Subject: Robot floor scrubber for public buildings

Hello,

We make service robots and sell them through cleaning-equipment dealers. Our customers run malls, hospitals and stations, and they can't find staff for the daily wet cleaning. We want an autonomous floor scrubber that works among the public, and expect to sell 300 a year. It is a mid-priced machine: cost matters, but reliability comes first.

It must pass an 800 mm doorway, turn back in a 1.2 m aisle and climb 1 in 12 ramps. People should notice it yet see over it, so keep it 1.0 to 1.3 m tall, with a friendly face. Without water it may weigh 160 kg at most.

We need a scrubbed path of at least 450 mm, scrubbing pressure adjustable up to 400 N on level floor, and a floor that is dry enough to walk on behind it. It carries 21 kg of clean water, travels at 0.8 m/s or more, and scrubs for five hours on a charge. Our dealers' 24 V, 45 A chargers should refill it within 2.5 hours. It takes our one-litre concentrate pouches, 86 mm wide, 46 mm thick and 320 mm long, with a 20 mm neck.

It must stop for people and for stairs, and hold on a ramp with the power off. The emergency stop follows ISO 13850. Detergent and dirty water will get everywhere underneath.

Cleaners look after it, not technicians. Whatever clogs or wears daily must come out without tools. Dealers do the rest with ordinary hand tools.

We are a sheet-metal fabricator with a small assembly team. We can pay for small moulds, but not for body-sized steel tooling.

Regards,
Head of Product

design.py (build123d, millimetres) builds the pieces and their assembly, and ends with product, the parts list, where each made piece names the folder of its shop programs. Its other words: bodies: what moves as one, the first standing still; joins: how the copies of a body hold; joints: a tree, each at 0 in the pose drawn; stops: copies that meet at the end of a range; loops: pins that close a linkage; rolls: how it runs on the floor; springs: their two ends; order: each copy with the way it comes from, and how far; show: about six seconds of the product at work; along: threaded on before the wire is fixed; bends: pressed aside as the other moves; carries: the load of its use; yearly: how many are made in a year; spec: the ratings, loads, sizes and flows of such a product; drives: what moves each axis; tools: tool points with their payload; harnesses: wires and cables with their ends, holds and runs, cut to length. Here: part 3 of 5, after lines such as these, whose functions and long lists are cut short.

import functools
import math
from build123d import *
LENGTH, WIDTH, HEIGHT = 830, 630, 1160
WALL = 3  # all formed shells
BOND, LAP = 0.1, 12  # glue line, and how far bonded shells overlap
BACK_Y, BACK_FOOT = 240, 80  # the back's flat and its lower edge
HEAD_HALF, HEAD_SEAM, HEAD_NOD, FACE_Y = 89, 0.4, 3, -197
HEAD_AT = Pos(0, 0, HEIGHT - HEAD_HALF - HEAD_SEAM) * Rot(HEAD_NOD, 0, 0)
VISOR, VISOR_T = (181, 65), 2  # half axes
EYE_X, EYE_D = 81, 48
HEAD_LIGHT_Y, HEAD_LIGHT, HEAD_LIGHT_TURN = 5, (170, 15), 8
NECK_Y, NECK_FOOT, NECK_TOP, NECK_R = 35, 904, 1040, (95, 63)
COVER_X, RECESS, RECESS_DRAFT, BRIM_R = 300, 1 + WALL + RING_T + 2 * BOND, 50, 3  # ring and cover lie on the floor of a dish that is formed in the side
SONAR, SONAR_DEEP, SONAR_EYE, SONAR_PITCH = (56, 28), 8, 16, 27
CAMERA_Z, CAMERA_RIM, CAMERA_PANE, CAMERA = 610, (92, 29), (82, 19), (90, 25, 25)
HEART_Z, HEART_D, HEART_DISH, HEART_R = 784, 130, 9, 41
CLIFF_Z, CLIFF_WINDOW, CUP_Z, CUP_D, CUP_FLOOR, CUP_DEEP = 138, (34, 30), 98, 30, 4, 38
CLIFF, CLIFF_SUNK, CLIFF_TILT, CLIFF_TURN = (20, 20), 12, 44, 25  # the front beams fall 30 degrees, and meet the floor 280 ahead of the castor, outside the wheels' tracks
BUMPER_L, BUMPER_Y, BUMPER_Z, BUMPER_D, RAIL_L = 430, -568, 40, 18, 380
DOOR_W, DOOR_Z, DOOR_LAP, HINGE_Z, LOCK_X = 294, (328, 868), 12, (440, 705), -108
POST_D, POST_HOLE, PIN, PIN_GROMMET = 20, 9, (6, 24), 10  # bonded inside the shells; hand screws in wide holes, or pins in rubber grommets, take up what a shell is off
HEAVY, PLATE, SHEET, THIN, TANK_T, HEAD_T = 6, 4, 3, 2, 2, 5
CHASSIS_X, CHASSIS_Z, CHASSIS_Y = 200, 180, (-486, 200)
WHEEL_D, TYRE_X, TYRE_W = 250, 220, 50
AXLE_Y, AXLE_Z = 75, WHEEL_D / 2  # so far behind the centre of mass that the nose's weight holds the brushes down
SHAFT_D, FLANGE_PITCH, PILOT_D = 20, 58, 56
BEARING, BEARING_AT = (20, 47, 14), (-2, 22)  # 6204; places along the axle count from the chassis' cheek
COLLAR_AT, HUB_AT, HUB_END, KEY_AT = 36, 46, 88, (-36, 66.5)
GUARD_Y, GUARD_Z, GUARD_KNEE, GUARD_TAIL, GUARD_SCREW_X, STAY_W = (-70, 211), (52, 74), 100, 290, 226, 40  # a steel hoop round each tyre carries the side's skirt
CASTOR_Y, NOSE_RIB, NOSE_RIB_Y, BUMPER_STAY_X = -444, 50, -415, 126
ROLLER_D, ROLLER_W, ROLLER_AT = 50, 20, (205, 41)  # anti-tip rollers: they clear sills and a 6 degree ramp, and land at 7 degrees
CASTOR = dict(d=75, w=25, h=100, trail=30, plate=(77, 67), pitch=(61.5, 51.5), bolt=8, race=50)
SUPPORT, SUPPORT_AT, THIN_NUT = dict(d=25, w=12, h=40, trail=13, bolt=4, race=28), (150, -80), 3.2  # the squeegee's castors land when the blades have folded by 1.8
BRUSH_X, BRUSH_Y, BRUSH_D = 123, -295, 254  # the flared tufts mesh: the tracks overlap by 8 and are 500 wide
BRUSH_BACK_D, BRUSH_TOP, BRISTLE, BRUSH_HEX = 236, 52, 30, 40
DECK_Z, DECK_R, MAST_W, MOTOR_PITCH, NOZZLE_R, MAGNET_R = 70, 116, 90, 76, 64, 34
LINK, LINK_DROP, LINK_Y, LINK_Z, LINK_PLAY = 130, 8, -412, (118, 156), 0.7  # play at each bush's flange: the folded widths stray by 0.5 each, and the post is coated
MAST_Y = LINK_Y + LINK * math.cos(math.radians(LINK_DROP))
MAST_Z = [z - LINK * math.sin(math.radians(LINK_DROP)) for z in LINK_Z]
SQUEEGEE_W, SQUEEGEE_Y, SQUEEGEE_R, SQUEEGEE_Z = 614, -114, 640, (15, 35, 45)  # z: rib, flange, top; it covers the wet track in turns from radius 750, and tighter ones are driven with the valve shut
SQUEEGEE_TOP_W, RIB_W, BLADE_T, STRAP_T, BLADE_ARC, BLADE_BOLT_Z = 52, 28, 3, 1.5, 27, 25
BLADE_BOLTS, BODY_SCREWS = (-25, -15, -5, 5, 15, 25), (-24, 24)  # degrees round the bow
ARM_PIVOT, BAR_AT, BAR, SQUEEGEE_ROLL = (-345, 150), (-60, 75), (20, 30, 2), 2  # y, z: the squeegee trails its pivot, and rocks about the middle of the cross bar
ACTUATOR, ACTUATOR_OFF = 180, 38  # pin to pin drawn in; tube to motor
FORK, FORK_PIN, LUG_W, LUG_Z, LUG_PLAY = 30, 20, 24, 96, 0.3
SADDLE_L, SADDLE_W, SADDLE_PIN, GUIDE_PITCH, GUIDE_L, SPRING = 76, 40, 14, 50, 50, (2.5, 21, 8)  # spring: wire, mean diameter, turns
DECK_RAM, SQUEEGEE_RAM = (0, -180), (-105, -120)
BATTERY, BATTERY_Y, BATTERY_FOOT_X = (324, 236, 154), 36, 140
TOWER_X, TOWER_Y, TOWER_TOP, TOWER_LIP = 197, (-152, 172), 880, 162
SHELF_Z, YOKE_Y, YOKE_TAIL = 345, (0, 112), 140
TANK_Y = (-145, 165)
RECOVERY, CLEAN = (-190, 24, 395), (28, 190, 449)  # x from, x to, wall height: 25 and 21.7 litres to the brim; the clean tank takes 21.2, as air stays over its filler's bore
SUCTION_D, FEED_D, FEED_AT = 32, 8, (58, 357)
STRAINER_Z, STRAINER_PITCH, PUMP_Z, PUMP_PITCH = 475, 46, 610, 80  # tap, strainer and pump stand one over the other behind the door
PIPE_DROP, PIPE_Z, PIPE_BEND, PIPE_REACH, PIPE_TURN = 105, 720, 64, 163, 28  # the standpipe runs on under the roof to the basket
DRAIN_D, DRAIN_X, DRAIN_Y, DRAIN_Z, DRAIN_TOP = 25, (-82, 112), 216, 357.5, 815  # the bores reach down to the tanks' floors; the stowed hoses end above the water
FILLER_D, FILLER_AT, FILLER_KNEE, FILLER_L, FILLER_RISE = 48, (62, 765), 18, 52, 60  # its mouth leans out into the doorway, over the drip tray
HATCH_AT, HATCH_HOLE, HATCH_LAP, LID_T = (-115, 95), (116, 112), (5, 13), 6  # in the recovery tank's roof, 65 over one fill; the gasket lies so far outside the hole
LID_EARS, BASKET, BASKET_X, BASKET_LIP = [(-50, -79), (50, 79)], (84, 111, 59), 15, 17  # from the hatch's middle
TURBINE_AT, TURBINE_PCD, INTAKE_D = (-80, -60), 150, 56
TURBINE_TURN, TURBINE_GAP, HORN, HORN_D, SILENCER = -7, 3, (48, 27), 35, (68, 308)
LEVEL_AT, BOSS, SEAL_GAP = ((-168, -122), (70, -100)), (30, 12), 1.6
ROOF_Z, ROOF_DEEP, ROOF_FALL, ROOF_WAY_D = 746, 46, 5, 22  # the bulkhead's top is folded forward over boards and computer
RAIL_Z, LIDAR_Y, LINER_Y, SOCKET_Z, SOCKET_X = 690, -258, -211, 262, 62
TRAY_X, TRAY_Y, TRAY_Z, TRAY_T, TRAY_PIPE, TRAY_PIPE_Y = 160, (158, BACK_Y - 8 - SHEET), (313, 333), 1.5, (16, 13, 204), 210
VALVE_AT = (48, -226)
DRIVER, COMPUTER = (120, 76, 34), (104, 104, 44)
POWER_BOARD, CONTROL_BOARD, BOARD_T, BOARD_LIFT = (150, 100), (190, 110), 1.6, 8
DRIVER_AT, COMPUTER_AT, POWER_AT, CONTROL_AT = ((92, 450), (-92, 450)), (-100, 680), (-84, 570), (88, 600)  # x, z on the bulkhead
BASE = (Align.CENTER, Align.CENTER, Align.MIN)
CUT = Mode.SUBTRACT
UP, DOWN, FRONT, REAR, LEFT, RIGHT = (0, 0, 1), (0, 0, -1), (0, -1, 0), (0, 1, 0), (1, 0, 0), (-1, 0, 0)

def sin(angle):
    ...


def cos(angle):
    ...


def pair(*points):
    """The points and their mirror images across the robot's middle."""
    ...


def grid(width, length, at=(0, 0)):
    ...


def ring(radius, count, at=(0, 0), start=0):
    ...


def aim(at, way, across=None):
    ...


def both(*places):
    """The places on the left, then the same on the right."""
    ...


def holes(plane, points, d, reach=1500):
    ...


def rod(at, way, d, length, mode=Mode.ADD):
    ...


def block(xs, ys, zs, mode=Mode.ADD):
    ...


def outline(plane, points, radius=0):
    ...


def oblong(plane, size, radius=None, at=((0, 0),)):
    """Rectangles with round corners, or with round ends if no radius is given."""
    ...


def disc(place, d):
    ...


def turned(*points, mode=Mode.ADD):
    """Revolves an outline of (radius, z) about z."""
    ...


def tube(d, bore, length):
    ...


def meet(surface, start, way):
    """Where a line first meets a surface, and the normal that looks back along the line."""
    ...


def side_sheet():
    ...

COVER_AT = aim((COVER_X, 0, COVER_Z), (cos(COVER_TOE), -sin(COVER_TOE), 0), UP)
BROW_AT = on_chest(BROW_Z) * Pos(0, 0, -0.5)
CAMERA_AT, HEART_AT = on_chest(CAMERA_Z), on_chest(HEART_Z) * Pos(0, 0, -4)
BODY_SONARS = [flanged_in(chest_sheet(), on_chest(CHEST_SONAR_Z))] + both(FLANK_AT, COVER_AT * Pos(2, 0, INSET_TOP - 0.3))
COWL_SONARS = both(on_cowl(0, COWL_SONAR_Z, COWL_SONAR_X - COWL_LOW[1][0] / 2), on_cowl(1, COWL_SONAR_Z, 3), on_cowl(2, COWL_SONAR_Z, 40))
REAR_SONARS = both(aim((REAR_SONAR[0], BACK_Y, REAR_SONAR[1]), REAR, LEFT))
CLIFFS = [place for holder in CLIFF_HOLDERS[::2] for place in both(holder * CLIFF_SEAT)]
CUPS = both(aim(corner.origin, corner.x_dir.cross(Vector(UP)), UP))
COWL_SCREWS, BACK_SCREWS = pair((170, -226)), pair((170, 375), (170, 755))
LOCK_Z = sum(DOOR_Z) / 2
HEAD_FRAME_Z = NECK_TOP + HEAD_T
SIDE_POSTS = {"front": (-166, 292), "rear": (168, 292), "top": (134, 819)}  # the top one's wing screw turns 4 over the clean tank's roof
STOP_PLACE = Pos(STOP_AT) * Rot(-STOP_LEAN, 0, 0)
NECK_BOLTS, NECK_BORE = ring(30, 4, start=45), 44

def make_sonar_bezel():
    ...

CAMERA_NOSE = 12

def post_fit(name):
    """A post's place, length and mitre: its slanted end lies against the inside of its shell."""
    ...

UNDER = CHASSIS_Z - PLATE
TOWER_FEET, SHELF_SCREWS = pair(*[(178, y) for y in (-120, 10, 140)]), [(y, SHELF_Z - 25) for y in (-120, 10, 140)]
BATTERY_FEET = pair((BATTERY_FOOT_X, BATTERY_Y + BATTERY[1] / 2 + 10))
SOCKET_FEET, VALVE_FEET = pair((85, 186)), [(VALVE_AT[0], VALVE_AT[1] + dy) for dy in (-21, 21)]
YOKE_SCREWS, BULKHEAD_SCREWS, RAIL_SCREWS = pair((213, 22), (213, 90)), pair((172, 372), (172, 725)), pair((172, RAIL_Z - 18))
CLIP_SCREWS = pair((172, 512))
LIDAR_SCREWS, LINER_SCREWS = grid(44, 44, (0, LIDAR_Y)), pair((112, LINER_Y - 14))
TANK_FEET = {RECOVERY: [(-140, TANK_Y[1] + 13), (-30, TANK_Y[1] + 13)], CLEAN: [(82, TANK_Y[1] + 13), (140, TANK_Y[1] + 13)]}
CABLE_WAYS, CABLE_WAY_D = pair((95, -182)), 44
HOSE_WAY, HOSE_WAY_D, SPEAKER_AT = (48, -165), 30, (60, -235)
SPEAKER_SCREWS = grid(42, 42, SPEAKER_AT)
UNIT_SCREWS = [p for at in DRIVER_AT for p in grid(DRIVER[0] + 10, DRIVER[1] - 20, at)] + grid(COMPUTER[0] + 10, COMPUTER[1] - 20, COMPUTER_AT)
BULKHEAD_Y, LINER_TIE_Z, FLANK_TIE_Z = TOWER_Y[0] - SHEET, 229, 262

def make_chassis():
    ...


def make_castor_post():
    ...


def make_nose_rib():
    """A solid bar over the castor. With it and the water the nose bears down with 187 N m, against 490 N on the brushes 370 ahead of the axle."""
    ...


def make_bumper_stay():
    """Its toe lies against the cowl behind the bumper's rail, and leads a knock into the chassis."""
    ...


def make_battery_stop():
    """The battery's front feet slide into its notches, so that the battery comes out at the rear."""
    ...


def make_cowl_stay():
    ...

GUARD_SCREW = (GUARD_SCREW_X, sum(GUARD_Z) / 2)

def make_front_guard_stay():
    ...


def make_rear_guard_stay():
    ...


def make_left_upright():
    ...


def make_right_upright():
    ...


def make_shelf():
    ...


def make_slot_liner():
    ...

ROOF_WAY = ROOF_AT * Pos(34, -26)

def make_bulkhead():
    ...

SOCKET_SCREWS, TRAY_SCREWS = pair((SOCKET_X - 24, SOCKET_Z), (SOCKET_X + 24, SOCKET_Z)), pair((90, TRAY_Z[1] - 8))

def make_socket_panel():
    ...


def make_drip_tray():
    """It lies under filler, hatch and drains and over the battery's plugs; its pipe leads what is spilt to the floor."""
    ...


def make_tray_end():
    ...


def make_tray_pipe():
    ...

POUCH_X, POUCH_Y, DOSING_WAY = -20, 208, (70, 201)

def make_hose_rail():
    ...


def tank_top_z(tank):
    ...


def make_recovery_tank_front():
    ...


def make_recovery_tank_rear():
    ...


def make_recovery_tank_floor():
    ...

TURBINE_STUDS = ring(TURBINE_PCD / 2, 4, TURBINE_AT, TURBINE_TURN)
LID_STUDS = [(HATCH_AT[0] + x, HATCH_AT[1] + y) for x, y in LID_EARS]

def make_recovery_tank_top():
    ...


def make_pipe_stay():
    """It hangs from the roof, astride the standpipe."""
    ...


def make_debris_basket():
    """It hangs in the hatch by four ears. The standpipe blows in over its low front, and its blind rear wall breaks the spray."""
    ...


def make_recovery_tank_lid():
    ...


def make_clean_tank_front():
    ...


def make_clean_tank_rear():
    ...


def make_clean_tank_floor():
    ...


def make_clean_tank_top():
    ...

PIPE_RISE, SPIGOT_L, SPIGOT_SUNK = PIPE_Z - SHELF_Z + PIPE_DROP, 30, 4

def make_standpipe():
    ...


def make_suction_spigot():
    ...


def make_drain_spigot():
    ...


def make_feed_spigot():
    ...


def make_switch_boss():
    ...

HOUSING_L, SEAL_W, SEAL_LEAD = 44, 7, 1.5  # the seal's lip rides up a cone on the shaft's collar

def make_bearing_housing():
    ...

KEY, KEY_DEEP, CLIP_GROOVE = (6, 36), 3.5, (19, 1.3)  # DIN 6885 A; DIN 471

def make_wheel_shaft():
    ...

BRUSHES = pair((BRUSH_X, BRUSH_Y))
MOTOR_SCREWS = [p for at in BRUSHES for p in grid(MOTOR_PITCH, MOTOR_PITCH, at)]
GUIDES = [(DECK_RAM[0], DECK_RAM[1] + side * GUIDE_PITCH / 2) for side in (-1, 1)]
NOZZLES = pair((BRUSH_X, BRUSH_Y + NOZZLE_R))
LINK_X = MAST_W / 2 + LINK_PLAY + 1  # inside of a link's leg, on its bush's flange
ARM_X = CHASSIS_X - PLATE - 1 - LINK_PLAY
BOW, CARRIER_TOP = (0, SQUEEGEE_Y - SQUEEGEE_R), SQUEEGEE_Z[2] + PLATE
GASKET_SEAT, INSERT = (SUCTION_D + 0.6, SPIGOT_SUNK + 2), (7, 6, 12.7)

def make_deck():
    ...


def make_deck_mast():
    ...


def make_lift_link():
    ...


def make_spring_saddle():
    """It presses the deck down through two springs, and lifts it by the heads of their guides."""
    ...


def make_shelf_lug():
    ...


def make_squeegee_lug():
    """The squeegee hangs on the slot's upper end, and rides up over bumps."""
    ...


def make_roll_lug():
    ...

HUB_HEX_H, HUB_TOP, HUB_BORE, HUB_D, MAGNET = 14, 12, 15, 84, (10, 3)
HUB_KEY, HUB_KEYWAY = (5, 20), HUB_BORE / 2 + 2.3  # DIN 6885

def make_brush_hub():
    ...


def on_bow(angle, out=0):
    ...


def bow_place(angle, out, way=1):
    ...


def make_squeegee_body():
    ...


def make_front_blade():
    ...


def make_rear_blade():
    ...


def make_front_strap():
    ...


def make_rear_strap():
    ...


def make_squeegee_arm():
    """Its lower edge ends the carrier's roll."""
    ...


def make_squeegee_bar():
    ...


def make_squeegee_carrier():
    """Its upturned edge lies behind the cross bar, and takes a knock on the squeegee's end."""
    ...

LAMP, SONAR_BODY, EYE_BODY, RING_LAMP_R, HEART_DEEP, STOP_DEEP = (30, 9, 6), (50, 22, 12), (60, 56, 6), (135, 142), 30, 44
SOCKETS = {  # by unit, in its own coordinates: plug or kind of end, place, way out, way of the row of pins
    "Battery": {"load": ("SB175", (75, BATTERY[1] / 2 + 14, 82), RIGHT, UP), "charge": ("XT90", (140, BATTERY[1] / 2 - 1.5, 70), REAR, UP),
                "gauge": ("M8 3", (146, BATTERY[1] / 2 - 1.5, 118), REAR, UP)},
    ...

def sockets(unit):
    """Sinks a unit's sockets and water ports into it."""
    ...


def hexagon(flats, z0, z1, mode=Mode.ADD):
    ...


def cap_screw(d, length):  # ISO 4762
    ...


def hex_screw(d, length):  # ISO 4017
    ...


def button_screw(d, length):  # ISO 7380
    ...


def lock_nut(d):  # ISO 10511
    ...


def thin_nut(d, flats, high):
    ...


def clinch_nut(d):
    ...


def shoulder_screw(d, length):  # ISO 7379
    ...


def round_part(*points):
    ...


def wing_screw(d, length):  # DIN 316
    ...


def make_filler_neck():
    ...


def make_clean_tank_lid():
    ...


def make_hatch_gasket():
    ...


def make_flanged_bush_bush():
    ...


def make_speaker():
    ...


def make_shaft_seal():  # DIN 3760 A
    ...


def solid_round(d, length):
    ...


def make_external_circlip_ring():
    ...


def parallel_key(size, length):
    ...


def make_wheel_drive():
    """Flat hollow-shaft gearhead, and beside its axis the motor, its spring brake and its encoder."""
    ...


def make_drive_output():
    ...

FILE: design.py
def make_wheel():
    near, rim = TYRE_X - CHASSIS_X, WHEEL_D / 2 - 20
    with BuildPart() as wheel:
        turned((SHAFT_D / 2 + 0.02, HUB_AT), (24, HUB_AT), (28, 56), (rim - 7, 56), (rim - 5, near), (rim, near), (rim, near + TYRE_W), (rim - 6, near + TYRE_W), (rim - 9, 64), (26, 64), (22, HUB_END), (SHAFT_D / 2 + 0.02, HUB_END))
        block((0, 12.8), (-3.02, 3.02), (0, HUB_END), CUT)
        holes(Plane.XY, ring(64, 6), 36)
    return wheel.part


def make_tyre():
    near, r = TYRE_X - CHASSIS_X, WHEEL_D / 2
    with BuildPart() as tyre:
        turned((r - 20, near), (r - 5, near), (r, near + 5), (r, near + TYRE_W - 5), (r - 5, near + TYRE_W), (r - 20, near + TYRE_W))
        for z in (near + 15, near + 32):  # grooves that shed water
            turned((r - 3, z), (r + 1, z), (r + 1, z + 3), (r - 3, z + 3), mode=CUT)
    return tyre.part


def king_pin(c):
    turned((0, -2.5), (0.4 * c["race"], -2.5), (0.46 * c["race"], -6.5), (5, -6.5), (5, -14.2), (7.5, -14.2), (6, -16), (0, -16))


def make_castor_plate():
    with BuildPart() as plate:
        extrude(oblong(Plane.XY, CASTOR["plate"][::-1], 6), -2.5)
        holes(Plane.XY, grid(*CASTOR["pitch"][::-1]), CASTOR["bolt"] + 0.2)
        king_pin(CASTOR)
    return plate.part


def plain_wheel(d, wide, hub, bore):
    side = [(bore / 2 + 0.1, hub / 2), (bore, hub / 2), (bore, wide / 2), (d / 2 - 2, wide / 2), (d / 2, wide / 2 - 2)]
    return round_part(*side, *[(x, -z) for x, z in side[::-1]])


def make_support_stem():
    with BuildPart() as stem:
        king_pin(SUPPORT)
        hexagon(13, -2.5, 0)
        rod((0, 0, 0), UP, 6, 15)
    return stem.part


def castor_fork(c):
    axle, half, race = (c["trail"], c["d"] / 2 - c["h"]), c["w"] / 2 + 3.5, c["race"] / 2
    with BuildPart() as fork:
        extrude(outline(Plane.YZ, [(6 - race, -11.5), (race, -11.5), (axle[0] + 10, axle[1] - 8), (axle[0] - 8, axle[1] - 8)], 3), half + 2.5, both=True)
        block((-half, half), (-60, 60), (-14, -c["h"]), CUT)
        turned((0, -6.7), (race - 2, -6.7), (race, -12), (0, -12))
        holes(Plane.XY, [(0, 0)], 10.2, 15)
        rod((-half - 6, *axle), LEFT, c["bolt"], 2 * half + 12)
    return fork.part


def castor_wheel(c):
    r, half, bore = c["d"] / 2, c["w"] / 2, c["bolt"] / 2 + 0.1
    side = [(bore, half + 3.3), (9, half + 3.3), (9, half - 3), (r - 9, half - 3), (r - 8, half), (r - 3, half), (r, half - 4)]
    return round_part(*side, *[(x, -z) for x, z in side[::-1]])


def make_brush_motor():
    with BuildPart() as motor:
        extrude(oblong(Plane.XY, (92, 92), 8), 8)
        turned((10.1, -SHEET), (25, -SHEET), (25, 0), (40, 0), (40, 48), (45, 50), (45, 100), (40, 108), (0, 108), (0, 30), (10.1, 30))
        holes(Plane.XY, [(0, 0)], 20.2, 30)
        holes(Plane.XY, grid(MOTOR_PITCH, MOTOR_PITCH), 6.6)
        block((-14, 14), (36, 50), (26, 46))  # potted outlet of the leads
    return motor.part


def make_brush_shaft():
    end, top = 1 - HUB_HEX_H, DECK_Z - BRUSH_TOP + 29
    with BuildPart() as shaft:
        turned((2.5, end), (HUB_BORE / 2 - 0.02, end), (HUB_BORE / 2 - 0.02, HUB_TOP), (10, HUB_TOP), (10, top), (0, top), (0, end + 14), (2.5, end + 14))
        extrude(oblong(Plane.YZ.offset(4.5), HUB_KEY), HUB_KEY[0], mode=CUT)
    return shaft.part

def make_brush_back():
    r, low = BRUSH_BACK_D / 2, BRISTLE - BRUSH_TOP
    with BuildPart() as back:
        turned((0, low), (r, low), (r, -10), (r - 10, 0), (NOZZLE_R + 11, 0), (NOZZLE_R + 9, -12), (NOZZLE_R - 9, -12), (NOZZLE_R - 11, 0), (0, 0))
        hexagon(BRUSH_HEX + 0.4, low, 0, CUT)
        holes(Plane.XY, ring(NOZZLE_R, 8), 9)
    return back.part


def make_bristles():
    r = BRUSH_BACK_D / 2
    with BuildPart() as flared:
        loft([disc(Pos(BRUSH_D / 2 - 7, 0, 0), 14), disc(Pos(r - 6, 0, BRISTLE - 0.5), 8)])
    with BuildPart() as bristles:
        turned((76, BRISTLE - 1), (r, BRISTLE - 1), (r, BRISTLE), (76, BRISTLE))
        with PolarLocations(0, 29):
            add(flared.part)
        with Locations(*ring(100, 30), *ring(84, 24)):
            Cone(7, 4, BRISTLE - 0.5, align=BASE)
    return bristles.part


def make_actuator():
    with BuildPart() as housing:
        extrude(oblong(Plane.XY.offset(15), (82, 44), at=[(-ACTUATOR_OFF / 2, 0)]), 30)
        extrude(oblong(Plane.YZ, (20, 40), at=[(0, 10)]), 9.7, both=True)
        rod((0, 0, 45), UP, 33, ACTUATOR - 63)
        rod((-ACTUATOR_OFF, 0, 45), UP, 36, 58)
        rod((0, 0, 44), UP, 19.6, ACTUATOR, CUT)
        holes(Plane.YZ, [(0, 0)], 6.1)
    return housing.part


def make_actuator_rod():
    with BuildPart() as ram:
        rod((0, 0, 10), DOWN, 19.4, ACTUATOR - 35)
        holes(Plane.YZ, [(0, 0)], 6.1)
    return ram.part


def make_deck_spring():
    (wire, d, turns), length = SPRING, GUIDE_L - PLATE
    with BuildPart() as spring:
        with BuildLine():
            coil = Helix(length / turns, length, d / 2)
        with BuildSketch(Plane(coil @ 0, z_dir=coil % 0)):
            Circle(wire / 2)
        sweep(is_frenet=True)
        block((-d, d), (-d, d), (0, length), Mode.INTERSECT)  # ground ends
    return spring.part


HOSE_FOOT, HOSE_HEAD = SQUEEGEE_Z[2] + SPIGOT_L + 4, SHELF_Z - PIPE_DROP - 4
CUFF_L, CUFF_BORE = 28, 0.95 * SUCTION_D  # the cuffs stretch over the pipes, and pull off by hand for cleaning


def make_suction_hose():
    r, length = SUCTION_D / 2, HOSE_HEAD - HOSE_FOOT
    ribs = [(r + (3.5 if k % 2 else 1.2), z) for k, z in enumerate(range(4, length - 3, 4))]
    return round_part((r, 0), (r + 3, 0), *ribs, (r + 3, length), (r, length))


def make_drain_hose():
    out, high, bend = DRAIN_Y - TANK_Y[1], DRAIN_TOP - DRAIN_Z, 22
    with BuildPart() as hose:
        with BuildLine(Plane.YZ):
            FilletPolyline((6, 0), (out, 0), (out, high), radius=bend)
        with BuildSketch(Plane.XZ.offset(-6)):
            Circle(DRAIN_D / 2 + 3)
            Circle(DRAIN_D / 2, mode=CUT)
        sweep()
        rod((0, out, high), UP, DRAIN_D + 2, 10)  # stopper
    return hose.part


def make_hose_clamp():
    with BuildPart() as clamp:
        rod((0, 0, 0), UP, DRAIN_D + 7.6, 9)
        block((DRAIN_D / 2 + 2, DRAIN_D / 2 + 11), (-8, 8), (0, 9))
        holes(Plane.XY, [(0, 0)], DRAIN_D + 5.6)
    return clamp.part


def make_pouch():
    with BuildPart() as pouch:
        loft([oblong(Plane.XY.offset(z), (86, thick)) for z, thick in ((-320, 14), (-260, 46), (-75, 46), (-14, 26))])
        turned((0, -16), (10, -16), (10, 0), (16, 0), (16, 14), (7, 14), (7, 24), (0, 24))
        sockets("Chemical pouch")
    return pouch.part


def make_turbine():
    with BuildPart() as turbine:
        turned((0, 0), (83, 0), (83, 4), (66, 4), (66, 50), (58, 60), (42, 62), (42, 104), (38, 108), (0, 108))
        rod((HORN[0], 0, HORN[1]), REAR, HORN_D, 90)
        rod((HORN[0], 2, HORN[1]), REAR, HORN_D - 3, 90, CUT)
        turned((0, 0), (20, 0), (20, 14), (60, 14), (60, 40), (0, 40), mode=CUT)
        holes(Plane.XY, ring(TURBINE_PCD / 2, 4), 5.5)
    return turbine.part


def make_float_cage():
    with BuildPart() as cage:
        turned((18, TURBINE_GAP), (34, TURBINE_GAP), (34, 0), (27.8, 0), (27.8, -4), (27, -110), (0, -110), (0, -107), (24, -107), (24, -30), (18, -30))  # the ball seats before the water reaches the standpipe's mouth
        with Locations((0, 0, -68)), PolarLocations(25, 6):
            Box(10, 14, 60, mode=CUT)
        with Locations((0, 0, -87)):
            Sphere(21)
        block((26, INTAKE_D / 2 + 2.7), (-2.8, 2.8), (0, -SHEET))
    return cage.part


def level_switch(length):
    with BuildPart() as switch:
        hexagon(27, 0, 8)
        rod((0, 0, 8), UP, 10, 10)
        turned((0, 0), (10, 0), (10, -18), (4, -18), (4, 30 - length), (8, 30 - length), (8, 5 - length), (4, 5 - length), (4, -length), (0, -length))
    return switch.part


def make_tap():
    """Its origin lies on the tank's wall, at the root of the spigot."""
    with BuildPart() as tap:
        hexagon(14, 10, 20)  # the nut crimps an olive onto the spigot
        turned((0, 20), (6, 20), (6, 23), (9, 23), (9, 46), (3, 46), (3, 40), (0, 40))
        rod((5, 0, 32), LEFT, 14, 17)
        rod((0, 0, 0), UP, FEED_D, SPIGOT_L - SPIGOT_SUNK, CUT)
        sockets("Tap")
    return tap.part


def make_tap_handle():
    with BuildPart() as handle:
        rod((0, 0, 40), UP, 6, 6)
        extrude(oblong(Plane.XY.offset(46), (34, 10), at=[(6, 0)]), 9)
    return handle.part


def make_strainer():
    with BuildPart() as strainer:
        extrude(oblong(Plane.XY, (24, STRAINER_PITCH + 12), 5), 3)
        extrude(oblong(Plane.XY, (44, 30), 6), 34)
        turned((0, 34), (15, 34), (14, 62), (11, 66), (0, 66))  # the bowl, with ribs for the fingers
        for x, y in ring(14, 8):
            rod((x, y, 36), UP, 4, 22)
        holes(Plane.XY, [(0, side * STRAINER_PITCH / 2) for side in (-1, 1)], 6.8)
        sockets("Strainer")
    return strainer.part


def make_pump():
    with BuildPart() as pump:
        extrude(oblong(Plane.XY, (PUMP_PITCH + 14, 40), 5), 3)
        extrude(oblong(Plane.XY, (62, 46), 6), 52)
        holes(Plane.XY, pair((PUMP_PITCH / 2, 0)), 6.8)
        sockets("Pump")
    return pump.part


def make_valve():
    with BuildPart() as valve:
        extrude(oblong(Plane.XY, (20, 52), 4), 3)
        block((-14, 14), (-14, 14), (0, 24))
        rod((0, 0, 24), UP, 26, 24)
        holes(Plane.XY, [(0, -21), (0, 21)], 4.5)
        sockets("Water valve")
    return valve.part


def make_nozzle():
    with BuildPart() as nozzle:
        hexagon(12, 0, 18)
        rod((0, 0, 0), DOWN, 6, 8)
        rod((0, 0, 12), DOWN, 3, 25, CUT)
        sockets("Nozzle")
    return nozzle.part


def make_battery():
    wide, long, high = BATTERY
    with BuildPart() as battery:
        extrude(oblong(Plane.XY, (wide - 3, long - 3), 8), high - 20)
        extrude(oblong(Plane.XY.offset(high - 20), (wide, long), 9), 20)
        extrude(oblong(Plane.XY, (24, long + 38), 4, pair((BATTERY_FOOT_X, 0))), 3)
        holes(Plane.XY, grid(2 * BATTERY_FOOT_X, long + 20), 6.6)
        block((75, 120), (long / 2 - 2, long / 2 + 29), (52, 112))  # its half of the main plug
        sockets("Battery")
    return battery.part


def finned_unit(name, size):
    wide, high, deep = size
    with BuildPart() as unit:
        extrude(oblong(Plane.XY, (wide + 20, high), 3), 3)
        Box(wide, high, deep, align=BASE)
        with Locations((0, 0, deep)), GridLocations(10, 0, int(wide / 10) - 1, 1):
            Box(5, high, 12, mode=CUT)
        holes(Plane.XY, grid(wide + 10, high - 20), 4.5)
        sockets(name)
    return unit.part


def make_lidar():
    with BuildPart() as lidar:
        extrude(oblong(Plane.XY, (60, 60), 6), -50)
        turned((0, -50), (29, -50), (23, -86), (0, -86))
        holes(Plane.XY, grid(44, 44), 4, 9)
        sockets("Lidar")
    return lidar.part


def make_camera():
    with BuildPart() as camera:
        extrude(oblong(Plane.XY, CAMERA[:2]), CAMERA[2])
        holes(Plane.XY, pair((22.5, 0)), 3, 6)
        holes(Plane.XY.offset(CAMERA[2]), [(-30, 0), (-14, 0), (8, 0), (30, 0)], 9, 1)
        sockets("Depth camera")
    return camera.part


def make_sonar(unit="Body sonar"):
    with BuildPart() as sonar:
        extrude(oblong(Plane.XY.offset(-SONAR_DEEP), SONAR_BODY[:2]), -SONAR_BODY[2])
        for x in (-SONAR_PITCH / 2, SONAR_PITCH / 2):
            rod((x, 0, -SONAR_DEEP), UP, SONAR_EYE, 6)
            rod((x, 0, -3), UP, SONAR_EYE - 5, 2, CUT)
        sockets(unit)
    return sonar.part


def make_cliff_sensor(unit="Cliff sensor"):
    with BuildPart() as sensor:
        extrude(oblong(Plane.XY, CLIFF, 2), -16)
        extrude(oblong(Plane.XY, [size - 5 for size in CLIFF], 2), -2, mode=CUT)
        sockets(unit)
    return sensor.part


def make_contact_strip():
    with BuildPart() as strip:
        rod((-BUMPER_L / 2, 0, 0), LEFT, BUMPER_D, BUMPER_L)
        block((-BUMPER_L / 2, BUMPER_L / 2), (0, BUMPER_D / 2 + 8), (-7, 7))
        holes(Plane.YZ, [(0, 0)], BUMPER_D - 9)
    return strip.part


def make_eye():
    with BuildPart() as eye:
        extrude(oblong(Plane.XY, EYE_BODY[:2], 3), -EYE_BODY[2])
        rod((0, 0, 0), UP, EYE_D, VISOR_T)
        sockets("Eye display")
    return eye.part


def make_lamp():
    with BuildPart() as lamp:
        Box(*LAMP, align=BASE)
        sockets("Head lamp")
    return lamp.part


def make_ring_lamp():
    inner, outer = RING_LAMP_R
    with BuildPart() as lamp:
        turned((inner, 0), (outer, 0), (outer, 2), (inner, 2))
        block(RING_LAMP_R, (-6, 6), (-9, 1))
        sockets("Ring lamp")
    return lamp.part


def bedded(shell, start, way):
    """The place of a lamp that lies against the inside of a shell."""
    surface = Shell(shell.faces().filter_by(GeomType.PLANE, reverse=True))
    point, normal = meet(surface, start, way)
    place = aim(point + normal * 5, normal, normal.cross(Vector(UP)))
    corners = [(place * Pos(p)).position for p in grid(*LAMP[:2]) + [(0, 0)]]
    return place * Pos(0, 0, BOND - min((meet(surface, p, -normal)[0] - p).length for p in corners))


def panel_switch(name, collar, high, deep):
    with BuildPart() as switch:
        turned((0, -4), (9.1, -4), (9.1, high), (collar / 2, high), (collar / 2, 0), (11, 0), (11, -14), (10, -14), (10, -deep), (0, -deep))
        sockets(name)
    return switch.part


def make_stop_head():
    return round_part((0, 4), (9, 4), (9, 20), (19, 20), (20, 22), (20, 29), (17.5, 35), (11, 38.5), (0, 39))


def panel_unit(knob):
    """The isolator with its knob, or the charging socket."""
    with BuildPart() as unit:
        extrude(oblong(Plane.XY, (60, 46), 5), -26)
        rod((0, 0, 0), UP, 33, 13)
        holes(Plane.XY, pair((24, 0)), 4, 10)
        if knob:
            extrude(oblong(Plane.XY, (9, 32)), LENGTH + BUMPER_Y - BUMPER_D / 2 - BACK_Y + 8 + SHEET)
            for plug, stud, out, axis in SOCKETS["Isolator"].values():
                rod(stud, UP, 12, 3)
                rod(stud, axis, 6, 9)
        else:
            extrude(oblong(Plane.XY.offset(13), (11, 14), 1, pair((7, 0))), -20, mode=CUT)
    return unit.part


def make_socket_cap():
    with BuildPart() as cap:
        turned((0, 13), (16.2, 13), (16.2, 7), (19, 7), (19, 14), (18, 15), (0, 15))
        block((-6, 6), (17, 28), (11, 14))  # pull tab
    return cap.part


def hinge_leaf(on_door):
    """Half of a hinge for a door that lies on its frame, about the pin's axis."""
    with BuildPart() as leaf:
        if on_door:
            block((-34, -5.5), (-5, -1), (-20, 20))
            block((-6, 0), (-4, -1), (-9.8, 9.8))
            rod((0, 0, -9.8), UP, 9, 19.6)
            holes(Plane.XY, [(0, 0)], 4.1)
        else:
            block((5.5, 24), (-8, -4), (-20, 20))
            for z in (-20, 10):
                block((0, 6), (-8, -1), (z, z + 10))
                rod((0, 0, z), UP, 9, 10)
            rod((0, 0, -20), UP, 4, 40)
        holes(Plane.XZ, [(-26 if on_door else 16, z) for z in (-12, 12)], 4.1)
    return leaf.part


CAM_LOCK_D = 19  # barrel's thread
CAM_LOCK_FLAT = 16  # barrel across its two flats
CAM_LOCK_L = 16  # barrel length under the head
CAM_LOCK_HEAD = 23  # head diameter
CAM_LOCK_HEADH = 2.5  # head height
CAM_LOCK_PLUG = 13  # plug diameter
CAM_LOCK_AF = 22  # nut across flats
CAM_LOCK_NUT = 3  # nut thickness
CAM_LOCK_DOOR = 2  # door thickness that the nut is drawn for
CAM_LOCK_CAM = 35  # cam length from the plug's axis
CAM_LOCK_CAMW = 16  # cam width
CAM_LOCK_CAMT = 2  # cam thickness
CAM_LOCK_OFFSET = 0  # cam's tip stands back from its root by; turned over, it stands forward
CAM_LOCK_SCREW = 8  # cam screw's head, across flats
CAM_LOCK_KEYW = 7.5  # key blade width
CAM_LOCK_KEYL = 16  # key blade length in the plug


def make_cam_lock_barrel():
    with BuildPart() as barrel:
        Cylinder(CAM_LOCK_D / 2, CAM_LOCK_L, align=(Align.CENTER, Align.CENTER, Align.MAX))
        Box(CAM_LOCK_D, CAM_LOCK_FLAT, 2 * CAM_LOCK_L, mode=Mode.INTERSECT)
        Cylinder(CAM_LOCK_HEAD / 2, CAM_LOCK_HEADH, align=(Align.CENTER, Align.CENTER, Align.MIN))
        chamfer(barrel.edges().group_by(Axis.Z)[-1], 0.4 * CAM_LOCK_HEADH)
        Cylinder(CAM_LOCK_PLUG / 2 + 0.05, 3 * CAM_LOCK_L, mode=Mode.SUBTRACT)
    return barrel.part


def make_cam_lock_plug():
    root = -CAM_LOCK_L - 0.2  # the cam's near side
    with BuildPart() as plug:
        with Locations((0, 0, CAM_LOCK_HEADH)):
            Cylinder(CAM_LOCK_PLUG / 2, CAM_LOCK_HEADH + CAM_LOCK_L + 0.2, align=(Align.CENTER, Align.CENTER, Align.MAX))
            Box(2.3, CAM_LOCK_KEYW + 0.3, 2 * CAM_LOCK_KEYL + 1, mode=Mode.SUBTRACT)  # keyway
        with BuildSketch(Plane.XY.offset(root - CAM_LOCK_CAMT)):
            Circle(CAM_LOCK_CAMW / 2)
            Rectangle(CAM_LOCK_CAMW / 2 + 4, CAM_LOCK_CAMW, align=(Align.MIN, Align.CENTER))
        extrude(amount=CAM_LOCK_CAMT)
        with Locations((CAM_LOCK_CAMW / 2 + 2, 0, root)):  # the step of an offset cam
            Box(CAM_LOCK_CAMT, CAM_LOCK_CAMW, CAM_LOCK_OFFSET + CAM_LOCK_CAMT, align=(Align.MIN, Align.CENTER, Align.MAX))
        with Locations((CAM_LOCK_CAMW / 2 + 2, 0, root - CAM_LOCK_OFFSET)):
            Box(CAM_LOCK_CAM - CAM_LOCK_CAMW / 2 - 2, CAM_LOCK_CAMW, CAM_LOCK_CAMT, align=(Align.MIN, Align.CENTER, Align.MAX))
        fillet(plug.edges().filter_by(Axis.Z).group_by(Axis.X)[-1], 3)
        with BuildSketch(Plane.XY.offset(root - 5.5)):
            RegularPolygon(CAM_LOCK_SCREW / 2, 6, major_radius=False)
        extrude(amount=5.5 - CAM_LOCK_CAMT)  # the cam's screw
    return plug.part


def make_cam_lock_nut():
    with BuildPart() as nut:
        with BuildSketch(Plane.XY.offset(-CAM_LOCK_DOOR - CAM_LOCK_NUT)):
            RegularPolygon(CAM_LOCK_AF / 2, 6, major_radius=False)
            Circle(CAM_LOCK_D / 2 + 0.05, mode=Mode.SUBTRACT)
        extrude(amount=CAM_LOCK_NUT)
    return nut.part


def grommet(hole, panel):
    r = hole / 2
    lip = r + (3 if hole > 25 else 1.5 if hole > 12 else 1)
    return round_part((r - 2, 2), (lip, 2), (lip, 0), (r, 0), (r, -panel), (lip, -panel), (lip, -panel - 2), (r - 2, -panel - 2))


CLIP_OFF, CLIP_BORE, CLIP_TAB = 15, 13, 2


def make_cable_clip():
    with BuildPart() as clip:
        block((-CLIP_OFF, 6), (-6, 6), (0, CLIP_TAB))
        rod((-CLIP_OFF, -6, CLIP_BORE / 2 + 1.5), REAR, CLIP_BORE + 2.4, 12)
        rod((-CLIP_OFF, -6, CLIP_BORE / 2 + 1.5), REAR, CLIP_BORE, 12, CUT)
        holes(Plane.XY, [(0, 0)], 5.3)
    return clip.part


# ---------------------------------------------------------------- places
def on_level(points, z, way=UP):
    return [aim((x, y, z), way, LEFT) for x, y in points]


def on_wall(points, y, way):
    return [aim((x, y, z), way, LEFT) for x, z in points]


def on_flanks(points, x, way=LEFT):
    return both(*[aim((x, y, z), way, REAR) for y, z in points])


AXLES = on_flanks([(AXLE_Y, AXLE_Z)], CHASSIS_X)
HUBS = on_level(BRUSHES, BRUSH_TOP)
CASTOR_AT, SUPPORTS = Pos(0, CASTOR_Y, CASTOR["h"]), on_level(pair(SUPPORT_AT), SQUEEGEE_Z[2] - THIN_NUT)
CASTOR_AXLE, *SUPPORT_AXLES = (at * aim((0, c["trail"], c["d"] / 2 - c["h"]), LEFT) for at, c in zip((CASTOR_AT, *SUPPORTS), (CASTOR, SUPPORT, SUPPORT)))
ROLLERS, ROLL_PIN = on_flanks([ROLLER_AT], CHASSIS_X - PLATE - ROLLER_W / 2, RIGHT), (0, *BAR_AT)
LINK_PINS = [(LINK_Y, z) for z in LINK_Z] + [(MAST_Y, z) for z in MAST_Z]
RAM_TOP = SHELF_Z - PLATE - FORK_PIN
RAM_FEET = [(*DECK_RAM, DECK_Z + GUIDE_L - SADDLE_PIN), (*SQUEEGEE_RAM, LUG_Z)]
RAM_PINS = RAM_FEET + [(x, y, RAM_TOP) for x, y, z in RAM_FEET]
STRAP_OUT = RIB_W / 2 + BLADE_T + STRAP_T
BOARD_Y, CLIP_AT = TOWER_Y[0] - BOARD_LIFT, on_wall(CLIP_SCREWS, BULKHEAD_Y, FRONT)[1]
NECK_SCREWS = [(x, y + NECK_Y) for x, y in NECK_BOLTS]
FACE_AT = HEAD_AT * aim((0, FACE_Y - BOND, 0), FRONT, LEFT)
EYES = [FACE_AT * Pos(x, 0) for x in (EYE_X, -EYE_X)]
HEART_FLOOR = HEART_AT * Pos(0, 0, -HEART_DISH)
LOCK_AT = aim((LOCK_X, BACK_Y + WALL, LOCK_Z), REAR, RIGHT)
FILLER = Pos(FILLER_AT[0], TANK_Y[1], FILLER_AT[1])
FILLER_MOUTH = FILLER * aim((0, FILLER_KNEE, 0), (0, cos(FILLER_RISE), sin(FILLER_RISE)), LEFT) * Pos(0, 0, FILLER_L)
HATCH, *HATCH_STUDS = on_level([HATCH_AT, *LID_STUDS], tank_top_z(RECOVERY))
PIPE_AT = Pos(0, SQUEEGEE_Y) * Rot(0, 0, PIPE_TURN)
TAP_AT, STRAINER_AT, PUMP_AT = (aim((FEED_AT[0], TANK_Y[1], z), REAR, UP) for z in (FEED_AT[1], STRAINER_Z, PUMP_Z))
FEED_STUDS = [place for side in (-1, 1) for place in (STRAINER_AT * Pos(0, side * STRAINER_PITCH / 2), PUMP_AT * Pos(side * PUMP_PITCH / 2, 0))]
SIDE_SCREWS = both(*[aim((GUARD_SCREW_X, y, GUARD_SCREW[1]), way, LEFT) for y, way in zip(GUARD_Y, (FRONT, REAR))], aim((TOWER_X - SHEET, *SIDE_POSTS["top"]), RIGHT, REAR))
FRONT_STAYS, REAR_STAYS = (both(Pos(CHASSIS_X, y + side * (PLATE + HEAVY / 2))) for y, side in zip(GUARD_Y, (1, -1)))
LEVELS = [Pos(*at, tank_top_z(tank)) for at, tank in zip(LEVEL_AT, (RECOVERY, CLEAN))]
INTAKE, STUDS = Pos(*TURBINE_AT, tank_top_z(RECOVERY)), on_level(TURBINE_STUDS, tank_top_z(RECOVERY))
TURBINE_PLACE = INTAKE * Pos(0, 0, TURBINE_GAP) * Rot(0, 0, TURBINE_TURN)
EXHAUST = TURBINE_PLACE * aim((HORN[0], 0, HORN[1]), REAR)
EXHAUST_END = (EXHAUST * Pos(0, 0, SILENCER[1])).position
SHOULDER_LAMPS = both(bedded(side_sheet(), (0, 10, 817), LEFT))
HEAD_LAMPS = both(aim((194, HEAD_LIGHT_Y, HEAD_FRAME_Z), UP, REAR))
UNITS = {  # the places of all that is wired or piped
    "Battery": [Pos(0, BATTERY_Y, CHASSIS_Z)], "Isolator": on_wall([(-SOCKET_X, SOCKET_Z)], BACK_Y - 8 - SHEET, REAR), "Charging socket": on_wall([(SOCKET_X, SOCKET_Z)], BACK_Y - 8 - SHEET, REAR),
    "Motor driver": on_wall(DRIVER_AT, BULKHEAD_Y, FRONT), "Computer": on_wall([COMPUTER_AT], BULKHEAD_Y, FRONT),
    "Wheel gear motor": [axle * Pos(0, 0, -PLATE) for axle in AXLES], "Brush gear motor": on_level(BRUSHES, DECK_Z), "Actuator": on_level([DECK_RAM, SQUEEGEE_RAM], RAM_TOP, DOWN),
    "Turbine": [TURBINE_PLACE], "Tap": [TAP_AT], "Strainer": [STRAINER_AT], "Pump": [PUMP_AT], "Water valve": [Pos(*VALVE_AT, DECK_Z)],
    "Nozzle": [aim((x, y, DECK_Z), UP, (0, x, 0)) for x, y in NOZZLES], "Chemical pouch": [Pos(POUCH_X, POUCH_Y, RAIL_Z)],
    "Full switch": [LEVELS[0] * Pos(0, 0, SEAL_GAP)], "Empty switch": [LEVELS[1] * Pos(0, 0, SEAL_GAP)],
    "Lidar": [Pos(0, LIDAR_Y, SHELF_Z - PLATE)], "Speaker": [Pos(*SPEAKER_AT, SHELF_Z)], "Depth camera": [CAMERA_AT * Pos(0, 0, -CAMERA_NOSE - CAMERA[2] - 0.5)],
    "Chest switch": [HEART_FLOOR], "Stop button": [STOP_PLACE], "Contact strip": [Pos(0, BUMPER_Y, BUMPER_Z)],
    "Body sonar": [*BODY_SONARS, BROW_AT], "Cowl sonar": COWL_SONARS, "Rear sonar": REAR_SONARS, "Cliff sensor": CLIFFS[:2], "Rear cliff sensor": CLIFFS[2:], "Eye display": EYES,
    "Shoulder lamp": SHOULDER_LAMPS, "Head lamp": HEAD_LAMPS, "Ring lamp": both(COVER_AT * Pos(0, 0, BOND - RECESS - 2))}


def seated(sheet, places):
    return [(f"{'Left' if place.position.X > 0 else 'Right'} upright-1" if sheet == "Upright" else f"{sheet}-1", place) for place in places]


CLINCHED = {  # by thread: the sheet and the place of each self-clinching nut
    4: seated("Slot liner", on_level(LINER_SCREWS, SHELF_Z - PLATE - THIN, DOWN)) + seated("Bulkhead", on_wall(UNIT_SCREWS, TOWER_Y[0], REAR)),
    5: seated("Chassis", on_level(COWL_SCREWS, UNDER, DOWN))
    + seated("Upright", on_wall(BULKHEAD_SCREWS + CLIP_SCREWS, TOWER_Y[0] + SHEET, REAR) + on_wall(RAIL_SCREWS + BACK_SCREWS, TOWER_Y[1] - SHEET, FRONT)),
    6: seated("Chassis", on_level(TOWER_FEET + BATTERY_FEET + SOCKET_FEET, UNDER, DOWN)) + seated("Upright", on_level(YOKE_SCREWS, TOWER_TOP - SHEET, DOWN))
    + seated("Shelf", on_flanks(SHELF_SCREWS, TOWER_X - SHEET - PLATE, RIGHT) + on_level(TANK_FEET[RECOVERY] + TANK_FEET[CLEAN], SHELF_Z - PLATE, DOWN))}


def lug_places(at):
    return [aim((at[0] + side * (FORK / 2 - LUG_PLAY - PLATE), at[1], SHELF_Z - PLATE), (side, 0, 0), (0, -side, 0)) for side in (1, -1)]


def post_places(name):
    return both(post_fit(name)[0])


if __name__ == "__main__":
    def at(places, piece, shift=Pos()):
        return [place * shift * piece for place in places]

    actuator, bezel, sonar, lamp = make_actuator(), make_sonar_bezel(), make_sonar(), make_lamp()
    weld_stud = round_part((0, 0), (3.25, 0), (3.25, 1), (2.5, 1), (2.5, 16), (0, 16))
    insert = round_part((3, 0), (3.5, 0), (3.5, -INSERT[2]), (3, -INSERT[2]))
    assembly = Compound(children=[
        Pos() * make_chassis(),  # Chassis-1
        CASTOR_AT * make_castor_post(),  # Castor post-1
        *at(on_level(pair((BUMPER_STAY_X, 0)), 0), make_bumper_stay()),  # Bumper stay
        Pos(0, NOSE_RIB_Y, CHASSIS_Z + NOSE_RIB / 2) * make_nose_rib(),  # Nose rib-1
        Pos(0, BATTERY_Y - BATTERY[1] / 2, CHASSIS_Z) * make_battery_stop(),  # Battery stop-1
        *at([place for sheet, place in CLINCHED[4]], clinch_nut(4)),  # Clinch nut M4
        *at([place for sheet, place in CLINCHED[5]], clinch_nut(5)),  # Clinch nut M5
        *at([place for sheet, place in CLINCHED[6]], clinch_nut(6)),  # Clinch nut M6
        *at(CUPS, make_cowl_stay(), Pos(0, 0, -CUP_DEEP)),  # Cowl stay
        *at(FRONT_STAYS, make_front_guard_stay()),  # Front guard stay
        *at(REAR_STAYS, make_rear_guard_stay()),  # Rear guard stay
        CASTOR_AT * make_castor_plate(),  # Castor plate-1
        CASTOR_AT * castor_fork(CASTOR),  # Castor fork-1
        CASTOR_AXLE * castor_wheel(CASTOR),  # Castor wheel-1
        *at(on_level(grid(*CASTOR["pitch"][::-1], (0, CASTOR_Y)), CASTOR["h"] - 2.5, DOWN), button_screw(8, 16)),  # Castor screw
        *at(on_level(grid(*CASTOR["pitch"][::-1], (0, CASTOR_Y)), CASTOR["h"] + PLATE), lock_nut(8)),  # Castor nut
        *at(ROLLERS, plain_wheel(ROLLER_D, 17, ROLLER_W - 0.4, 10)),  # Anti-tip roller
        *at(ROLLERS, shoulder_screw(10, ROLLER_W), Pos(0, 0, ROLLER_W / 2)),  # Roller pin
        *at(on_flanks([ROLLER_AT], CHASSIS_X), thin_nut(8, 13, 6.8)),  # Roller nut
        *at(AXLES, make_bearing_housing()),  # Bearing housing
        *at([a * Pos(0, 0, z) for a in AXLES for z in BEARING_AT], tube(BEARING[1], 28.8, BEARING[2])),  # Bearing outer ring
        *at([a * Pos(0, 0, z) for a in AXLES for z in BEARING_AT], tube(28.6, BEARING[0], BEARING[2])),  # Bearing inner ring
        *at(AXLES, make_shaft_seal(), Pos(0, 0, HOUSING_L - SEAL_W)),  # Shaft seal
        *at(AXLES, make_wheel_shaft()),  # Wheel shaft
        *at(AXLES, make_external_circlip_ring(), Pos(0, 0, BEARING_AT[0] - 1.25)),  # Circlip
        *at([a * Pos(SHAFT_D / 2 - KEY_DEEP, 0, z) for a in AXLES for z in KEY_AT], parallel_key(*KEY)),  # Wheel key
        *at(UNITS["Wheel gear motor"], make_wheel_drive()),  # Wheel gear motor
        *at(AXLES, make_drive_output(), Pos(0, 0, -PLATE)),  # Wheel motor output
        *at(on_flanks(grid(FLANGE_PITCH, FLANGE_PITCH, (AXLE_Y, AXLE_Z)), CHASSIS_X + 10), cap_screw(8, 30)),  # Housing screw
        *at(AXLES, make_wheel()),  # Wheel
        *at(AXLES, make_tyre()),  # Tyre
        *at(AXLES, tube(30, 8.4, 4), Pos(0, 0, HUB_END)),  # Wheel washer
        *at(AXLES, button_screw(8, 20), Pos(0, 0, HUB_END + 4)),  # Wheel screw
        Pos() * make_deck(),  # Deck-1
        Pos() * make_deck_mast(),  # Deck mast-1
        *at([Pos(0, LINK_Y, z) * Rot(-LINK_DROP, 0, 0) for z in LINK_Z], make_lift_link()),  # Lift link
        *at(on_flanks(LINK_PINS, LINK_X, RIGHT), make_flanged_bush_bush()),  # Link bush
        *at(on_flanks(LINK_PINS, MAST_W / 2 + 10), shoulder_screw(8, 10)),  # Link pin
        *at(on_flanks(LINK_PINS, MAST_W / 2 - PLATE, RIGHT), lock_nut(6)),  # Link nut
        *at(UNITS["Brush gear motor"], make_brush_motor()),  # Brush gear motor
        *at(HUBS, make_brush_shaft()),  # Brush motor shaft
        *at(on_level(MOTOR_SCREWS, DECK_Z + 8), cap_screw(6, 14)),  # Motor screw

        *at(HUBS, parallel_key(*HUB_KEY), Pos(4.5, 0, 0)),  # Brush key
        *at(HUBS, make_brush_hub()),  # Brush hub
        *at([hub * Pos(p) for hub in HUBS for p in ring(MAGNET_R, 3)], solid_round(*MAGNET)),  # Magnet
        *at(HUBS, tube(20, 5.3, 3), Pos(0, 0, -HUB_HEX_H - 3)),  # Hub washer
        *at(on_level(BRUSHES, BRUSH_TOP - HUB_HEX_H - 3, DOWN), button_screw(5, 12)),  # Hub screw
        *at(HUBS, make_brush_back()),  # Brush back
        *at(on_level(BRUSHES, 0), make_bristles()),  # Bristles
        *at(UNITS["Nozzle"], make_nozzle()),  # Nozzle
        *at(UNITS["Water valve"], make_valve()),  # Water valve
        *at(on_level(VALVE_FEET, DECK_Z + 3), cap_screw(4, 8)),  # Valve screw
        Pos(ROLL_PIN) * make_squeegee_bar(),  # Squeegee bar-1
        *at(on_level(pair((ARM_X - HEAVY / 2, 0)), 0), make_squeegee_arm()),  # Squeegee arm
        Pos() * make_squeegee_carrier(),  # Squeegee carrier-1
        aim((0, BAR_AT[0] - FORK / 2 + LUG_PLAY + PLATE, CARRIER_TOP), FRONT, LEFT) * make_roll_lug(),  # Roll lug-1
        aim(ROLL_PIN, REAR) * Pos(0, 0, FORK / 2) * shoulder_screw(8, FORK),  # Roll pin-1
        aim(ROLL_PIN, FRONT) * Pos(0, 0, FORK / 2) * lock_nut(6),  # Roll nut-1
        *at(SUPPORTS, make_support_stem()),  # Support castor stem
        *at(SUPPORTS, castor_fork(SUPPORT)),  # Support castor fork
        *at(SUPPORT_AXLES, plain_wheel(SUPPORT["d"], SUPPORT["w"], SUPPORT["w"] + 6.6, SUPPORT["bolt"])),  # Support castor wheel
        *at(SUPPORTS + on_level(pair(SUPPORT_AT), CARRIER_TOP), thin_nut(6, 10, THIN_NUT)),  # Support nut
        Pos(0, SQUEEGEE_Y, SQUEEGEE_Z[2] - SPIGOT_SUNK) * make_suction_spigot(),  # Suction spigot-1
        Pos() * make_squeegee_body(),  # Squeegee body-1
        Pos(0, SQUEEGEE_Y, SQUEEGEE_Z[2] - GASKET_SEAT[1]) * tube(SUCTION_D + 1, RIB_W - 6, 3),  # Suction gasket-1
        *at(on_level([on_bow(a) for a in BODY_SCREWS], SQUEEGEE_Z[2]), insert),  # Squeegee insert
        *at(on_level([on_bow(a) for a in BODY_SCREWS], CARRIER_TOP), wing_screw(6, 16)),  # Squeegee screw
        Pos() * make_front_blade(),  # Front blade-1
        Pos() * make_rear_blade(),  # Rear blade-1
        Pos() * make_front_strap(),  # Front strap-1
        Pos() * make_rear_strap(),  # Rear strap-1
        *at([bow_place(a, STRAP_OUT) for a in BLADE_BOLTS], cap_screw(4, 45)),  # Blade screw
        *at([bow_place(a, -STRAP_OUT, -1) for a in BLADE_BOLTS], round_part((2, 0), (4, 0), (4, 5.2), (8, 5.2), (8, 9.2), (2, 9.2))),  # Blade nut
        *at(on_flanks([ARM_PIVOT], CHASSIS_X - PLATE, RIGHT), make_flanged_bush_bush()),  # Arm bush
        *at(on_flanks([ARM_PIVOT], ARM_X + 10), shoulder_screw(8, 10)),  # Arm pin
        *at(on_flanks([ARM_PIVOT], ARM_X - HEAVY, RIGHT), thin_nut(6, 10, THIN_NUT)),  # Arm nut
        *at(lug_places(DECK_RAM) + lug_places(SQUEEGEE_RAM), make_shelf_lug()),  # Shelf lug
        *at([Pos(SQUEEGEE_RAM[0] + side * (FORK / 2 - LUG_PLAY - PLATE / 2)) for side in (1, -1)], make_squeegee_lug()),  # Squeegee lug
        *at(on_level([DECK_RAM], DECK_Z + GUIDE_L, DOWN), make_spring_saddle()),  # Spring saddle
        *at(on_level(GUIDES, DECK_Z), make_deck_spring()),  # Deck spring
        *at(on_level(GUIDES, DECK_Z + GUIDE_L), shoulder_screw(8, GUIDE_L)),  # Spring guide
        *at(on_level(GUIDES, DECK_Z - HEAVY, DOWN), thin_nut(6, 10, THIN_NUT)),  # Guide nut
        *at(UNITS["Actuator"], actuator),  # Actuator
        *at([aim(p, DOWN, LEFT) for p in RAM_FEET], make_actuator_rod()),  # Actuator rod
        aim(RAM_PINS[0], RIGHT) * Pos(0, 0, SADDLE_W / 2) * shoulder_screw(6, SADDLE_W),  # Saddle pin-1
        aim(RAM_PINS[0], LEFT) * Pos(0, 0, SADDLE_W / 2) * lock_nut(5),  # Saddle nut-1
        *at([aim(p, RIGHT) for p in RAM_PINS[1:]], shoulder_screw(6, FORK), Pos(0, 0, FORK / 2)),  # Actuator pin
        *at([aim(p, LEFT) for p in RAM_PINS[1:]], lock_nut(5), Pos(0, 0, FORK / 2)),  # Actuator nut
        Pos(0, SQUEEGEE_Y, HOSE_FOOT) * make_suction_hose(),  # Suction hose-1
        *at([Pos(0, SQUEEGEE_Y, z) for z in (HOSE_FOOT - CUFF_L, HOSE_HEAD)], tube(SUCTION_D + 6, CUFF_BORE, CUFF_L)),  # Hose cuff
        *at(UNITS["Battery"], make_battery()),  # Battery
        *at(on_level(BATTERY_FEET, CHASSIS_Z + 3), hex_screw(6, 12)),  # Battery screw
        Pos() * make_socket_panel(),  # Socket panel-1
        *at(on_level(SOCKET_FEET, CHASSIS_Z + SHEET), hex_screw(6, 12)),  # Socket panel screw
        *at(UNITS["Isolator"], panel_unit(knob=True)),  # Isolator
        *at(UNITS["Charging socket"], panel_unit(knob=False)),  # Charging socket
        *at(on_wall(SOCKET_SCREWS, BACK_Y - 8, REAR), button_screw(4, 10)),  # Socket screw
        *at(UNITS["Charging socket"], make_socket_cap()),  # Socket cap
        Pos() * make_drip_tray(),  # Drip tray-1
        *at(on_level(pair((TRAY_X + TRAY_T / 2, 0)), 0), make_tray_end()),  # Tray end
        aim((0, TRAY_PIPE_Y, TRAY_Z[0] + TRAY_T), DOWN) * make_tray_pipe(),  # Tray pipe-1
        *at(on_wall(TRAY_SCREWS, BACK_Y - 8, REAR), button_screw(4, 12)),  # Tray screw
        *at(on_wall(TRAY_SCREWS, TRAY_Y[1] - TRAY_T, FRONT), lock_nut(4)),  # Tray nut
        Pos() * make_left_upright(),  # Left upright-1
        Pos() * make_right_upright(),  # Right upright-1
        *at(on_level(TOWER_FEET, CHASSIS_Z + SHEET), cap_screw(6, 12)),  # Upright screw
        Pos() * make_shelf(),  # Shelf-1
        *at(on_flanks(SHELF_SCREWS, TOWER_X), cap_screw(6, 12)),  # Shelf screw
        *at(on_level(CABLE_WAYS, CHASSIS_Z) + on_level(CABLE_WAYS, SHELF_Z) + [Pos(0, NECK_Y, TOWER_TOP + PLATE)], grommet(CABLE_WAY_D, PLATE)),  # Grommet
        Pos(*HOSE_WAY, CHASSIS_Z) * grommet(HOSE_WAY_D, PLATE),  # Hose grommet-1
        Pos(0, NECK_Y, HEAD_FRAME_Z) * grommet(NECK_BORE, HEAD_T + WALL),  # Neck grommet-1
        Pos() * make_slot_liner(),  # Slot liner-1
        *at(on_level(LINER_SCREWS, SHELF_Z), cap_screw(4, 8)),  # Liner screw
        *at(UNITS["Lidar"], make_lidar()),  # Lidar
        *at(on_level(LIDAR_SCREWS, SHELF_Z), button_screw(4, 10)),  # Lidar screw
        *at(UNITS["Speaker"], make_speaker()),  # Speaker
        *at(on_level(SPEAKER_SCREWS, SHELF_Z + 1.5), cap_screw(3, 6)),  # Speaker screw
        Pos() * make_recovery_tank_floor(),  # Recovery tank floor-1
        Pos() * make_recovery_tank_front(),  # Recovery tank front-1
        Pos() * make_recovery_tank_rear(),  # Recovery tank rear-1
        Pos() * make_recovery_tank_top(),  # Recovery tank top-1
        PIPE_AT * aim((0, PIPE_REACH - 24, tank_top_z(RECOVERY) - SHEET), FRONT, LEFT) * make_pipe_stay(),  # Pipe stay-1
        PIPE_AT * Pos(0, 0, SHELF_Z - PIPE_DROP) * make_standpipe(),  # Standpipe-1
        Pos() * make_clean_tank_floor(),  # Clean tank floor-1
        Pos() * make_clean_tank_front(),  # Clean tank front-1
        Pos() * make_clean_tank_rear(),  # Clean tank rear-1
        Pos() * make_clean_tank_top(),  # Clean tank top-1
        TAP_AT * Pos(0, 0, -SPIGOT_SUNK) * make_feed_spigot(),  # Feed spigot-1
        TAP_AT * make_tap(),  # Tap-1
        TAP_AT * make_tap_handle(),  # Tap handle-1
        STRAINER_AT * make_strainer(),  # Strainer-1
        PUMP_AT * make_pump(),  # Pump-1
        *at(FEED_STUDS, weld_stud),  # Feed stud
        *at(FEED_STUDS, lock_nut(5), Pos(0, 0, 3)),  # Feed nut
        *at(on_wall([(x, DRAIN_Z) for x in DRAIN_X], TANK_Y[1], REAR), make_drain_spigot()),  # Drain spigot
        FILLER * make_filler_neck(),  # Filler neck-1
        FILLER_MOUTH * make_clean_tank_lid(),  # Clean tank lid-1
        *at(HATCH_STUDS, weld_stud),  # Hatch stud
        HATCH * make_hatch_gasket(),  # Hatch gasket-1
        HATCH * Pos(BASKET_X, 0) * make_debris_basket(),  # Debris basket-1
        *at(HATCH_STUDS, tube(14, 7, TURBINE_GAP)),  # Hatch spacer
        *at(HATCH_STUDS, round_part((2.5, 0), (5, 0), (5, 6.5), (10, 6.5), (10, 11.5), (2.5, 11.5)), Pos(0, 0, TURBINE_GAP + LID_T)),  # Hatch nut
        HATCH * Pos(0, 0, TURBINE_GAP) * make_recovery_tank_lid(),  # Recovery tank lid-1
        *at(LEVELS, make_switch_boss(), Pos(0, 0, -SHEET - BOSS[1])),  # Switch boss
        *at(LEVELS, tube(27, 20, 2)),  # Switch seal
        *at(on_level(TANK_FEET[RECOVERY] + TANK_FEET[CLEAN], SHELF_Z + TANK_T), cap_screw(6, 12)),  # Tank screw
        INTAKE * make_float_cage(),  # Float shut-off-1
        *at(UNITS["Turbine"], make_turbine()),  # Turbine
        INTAKE * tube(130, 70, 4.5),  # Turbine gasket-1
        *at(STUDS, weld_stud),  # Turbine stud
        *at(STUDS, tube(14, 7, TURBINE_GAP)),  # Turbine spacer
        *at(STUDS, lock_nut(5), Pos(0, 0, TURBINE_GAP + 4)),  # Turbine nut
        EXHAUST * Pos(0, 0, SILENCER[0]) * tube(HORN_D + 6, 0.95 * HORN_D, SILENCER[1] - SILENCER[0]),  # Exhaust hose-1
        *at(UNITS["Full switch"], level_switch(80)),  # Full switch
        *at(UNITS["Empty switch"], level_switch(440)),  # Empty switch
        *at([Pos(x, TANK_Y[1], DRAIN_Z) for x in DRAIN_X], make_drain_hose()),  # Drain hose
        *at([aim((x, TANK_Y[1] + 10, DRAIN_Z), REAR, UP) for x in DRAIN_X], make_hose_clamp()),  # Hose clamp
        Pos() * make_hose_rail(),  # Hose rail-1
        Pos(*DOSING_WAY, RAIL_Z) * grommet(PIN_GROMMET, THIN),  # Rail grommet-1
        *at(on_wall(RAIL_SCREWS, TOWER_Y[1] + THIN, REAR), cap_screw(5, 8)),  # Hose rail screw
        *at(UNITS["Chemical pouch"], make_pouch()),  # Chemical pouch
        Pos() * make_bulkhead(),  # Bulkhead-1
        ROOF_WAY * grommet(ROOF_WAY_D, SHEET),  # Roof grommet-1
        *at(on_wall(BULKHEAD_SCREWS + CLIP_SCREWS[:1], BULKHEAD_Y, FRONT), cap_screw(5, 8)),  # Bulkhead screw
        CLIP_AT * make_cable_clip(),  # Cable clip-1
        CLIP_AT * Pos(0, 0, CLIP_TAB) * cap_screw(5, 10),  # Clip screw-1
        *at(UNITS["Motor driver"], finned_unit("Motor driver", DRIVER)),  # Motor driver
        *at(UNITS["Computer"], finned_unit("Computer", COMPUTER)),  # Computer
        *at(on_wall(UNIT_SCREWS, BULKHEAD_Y - 3, FRONT), cap_screw(4, 8)),  # Unit screw
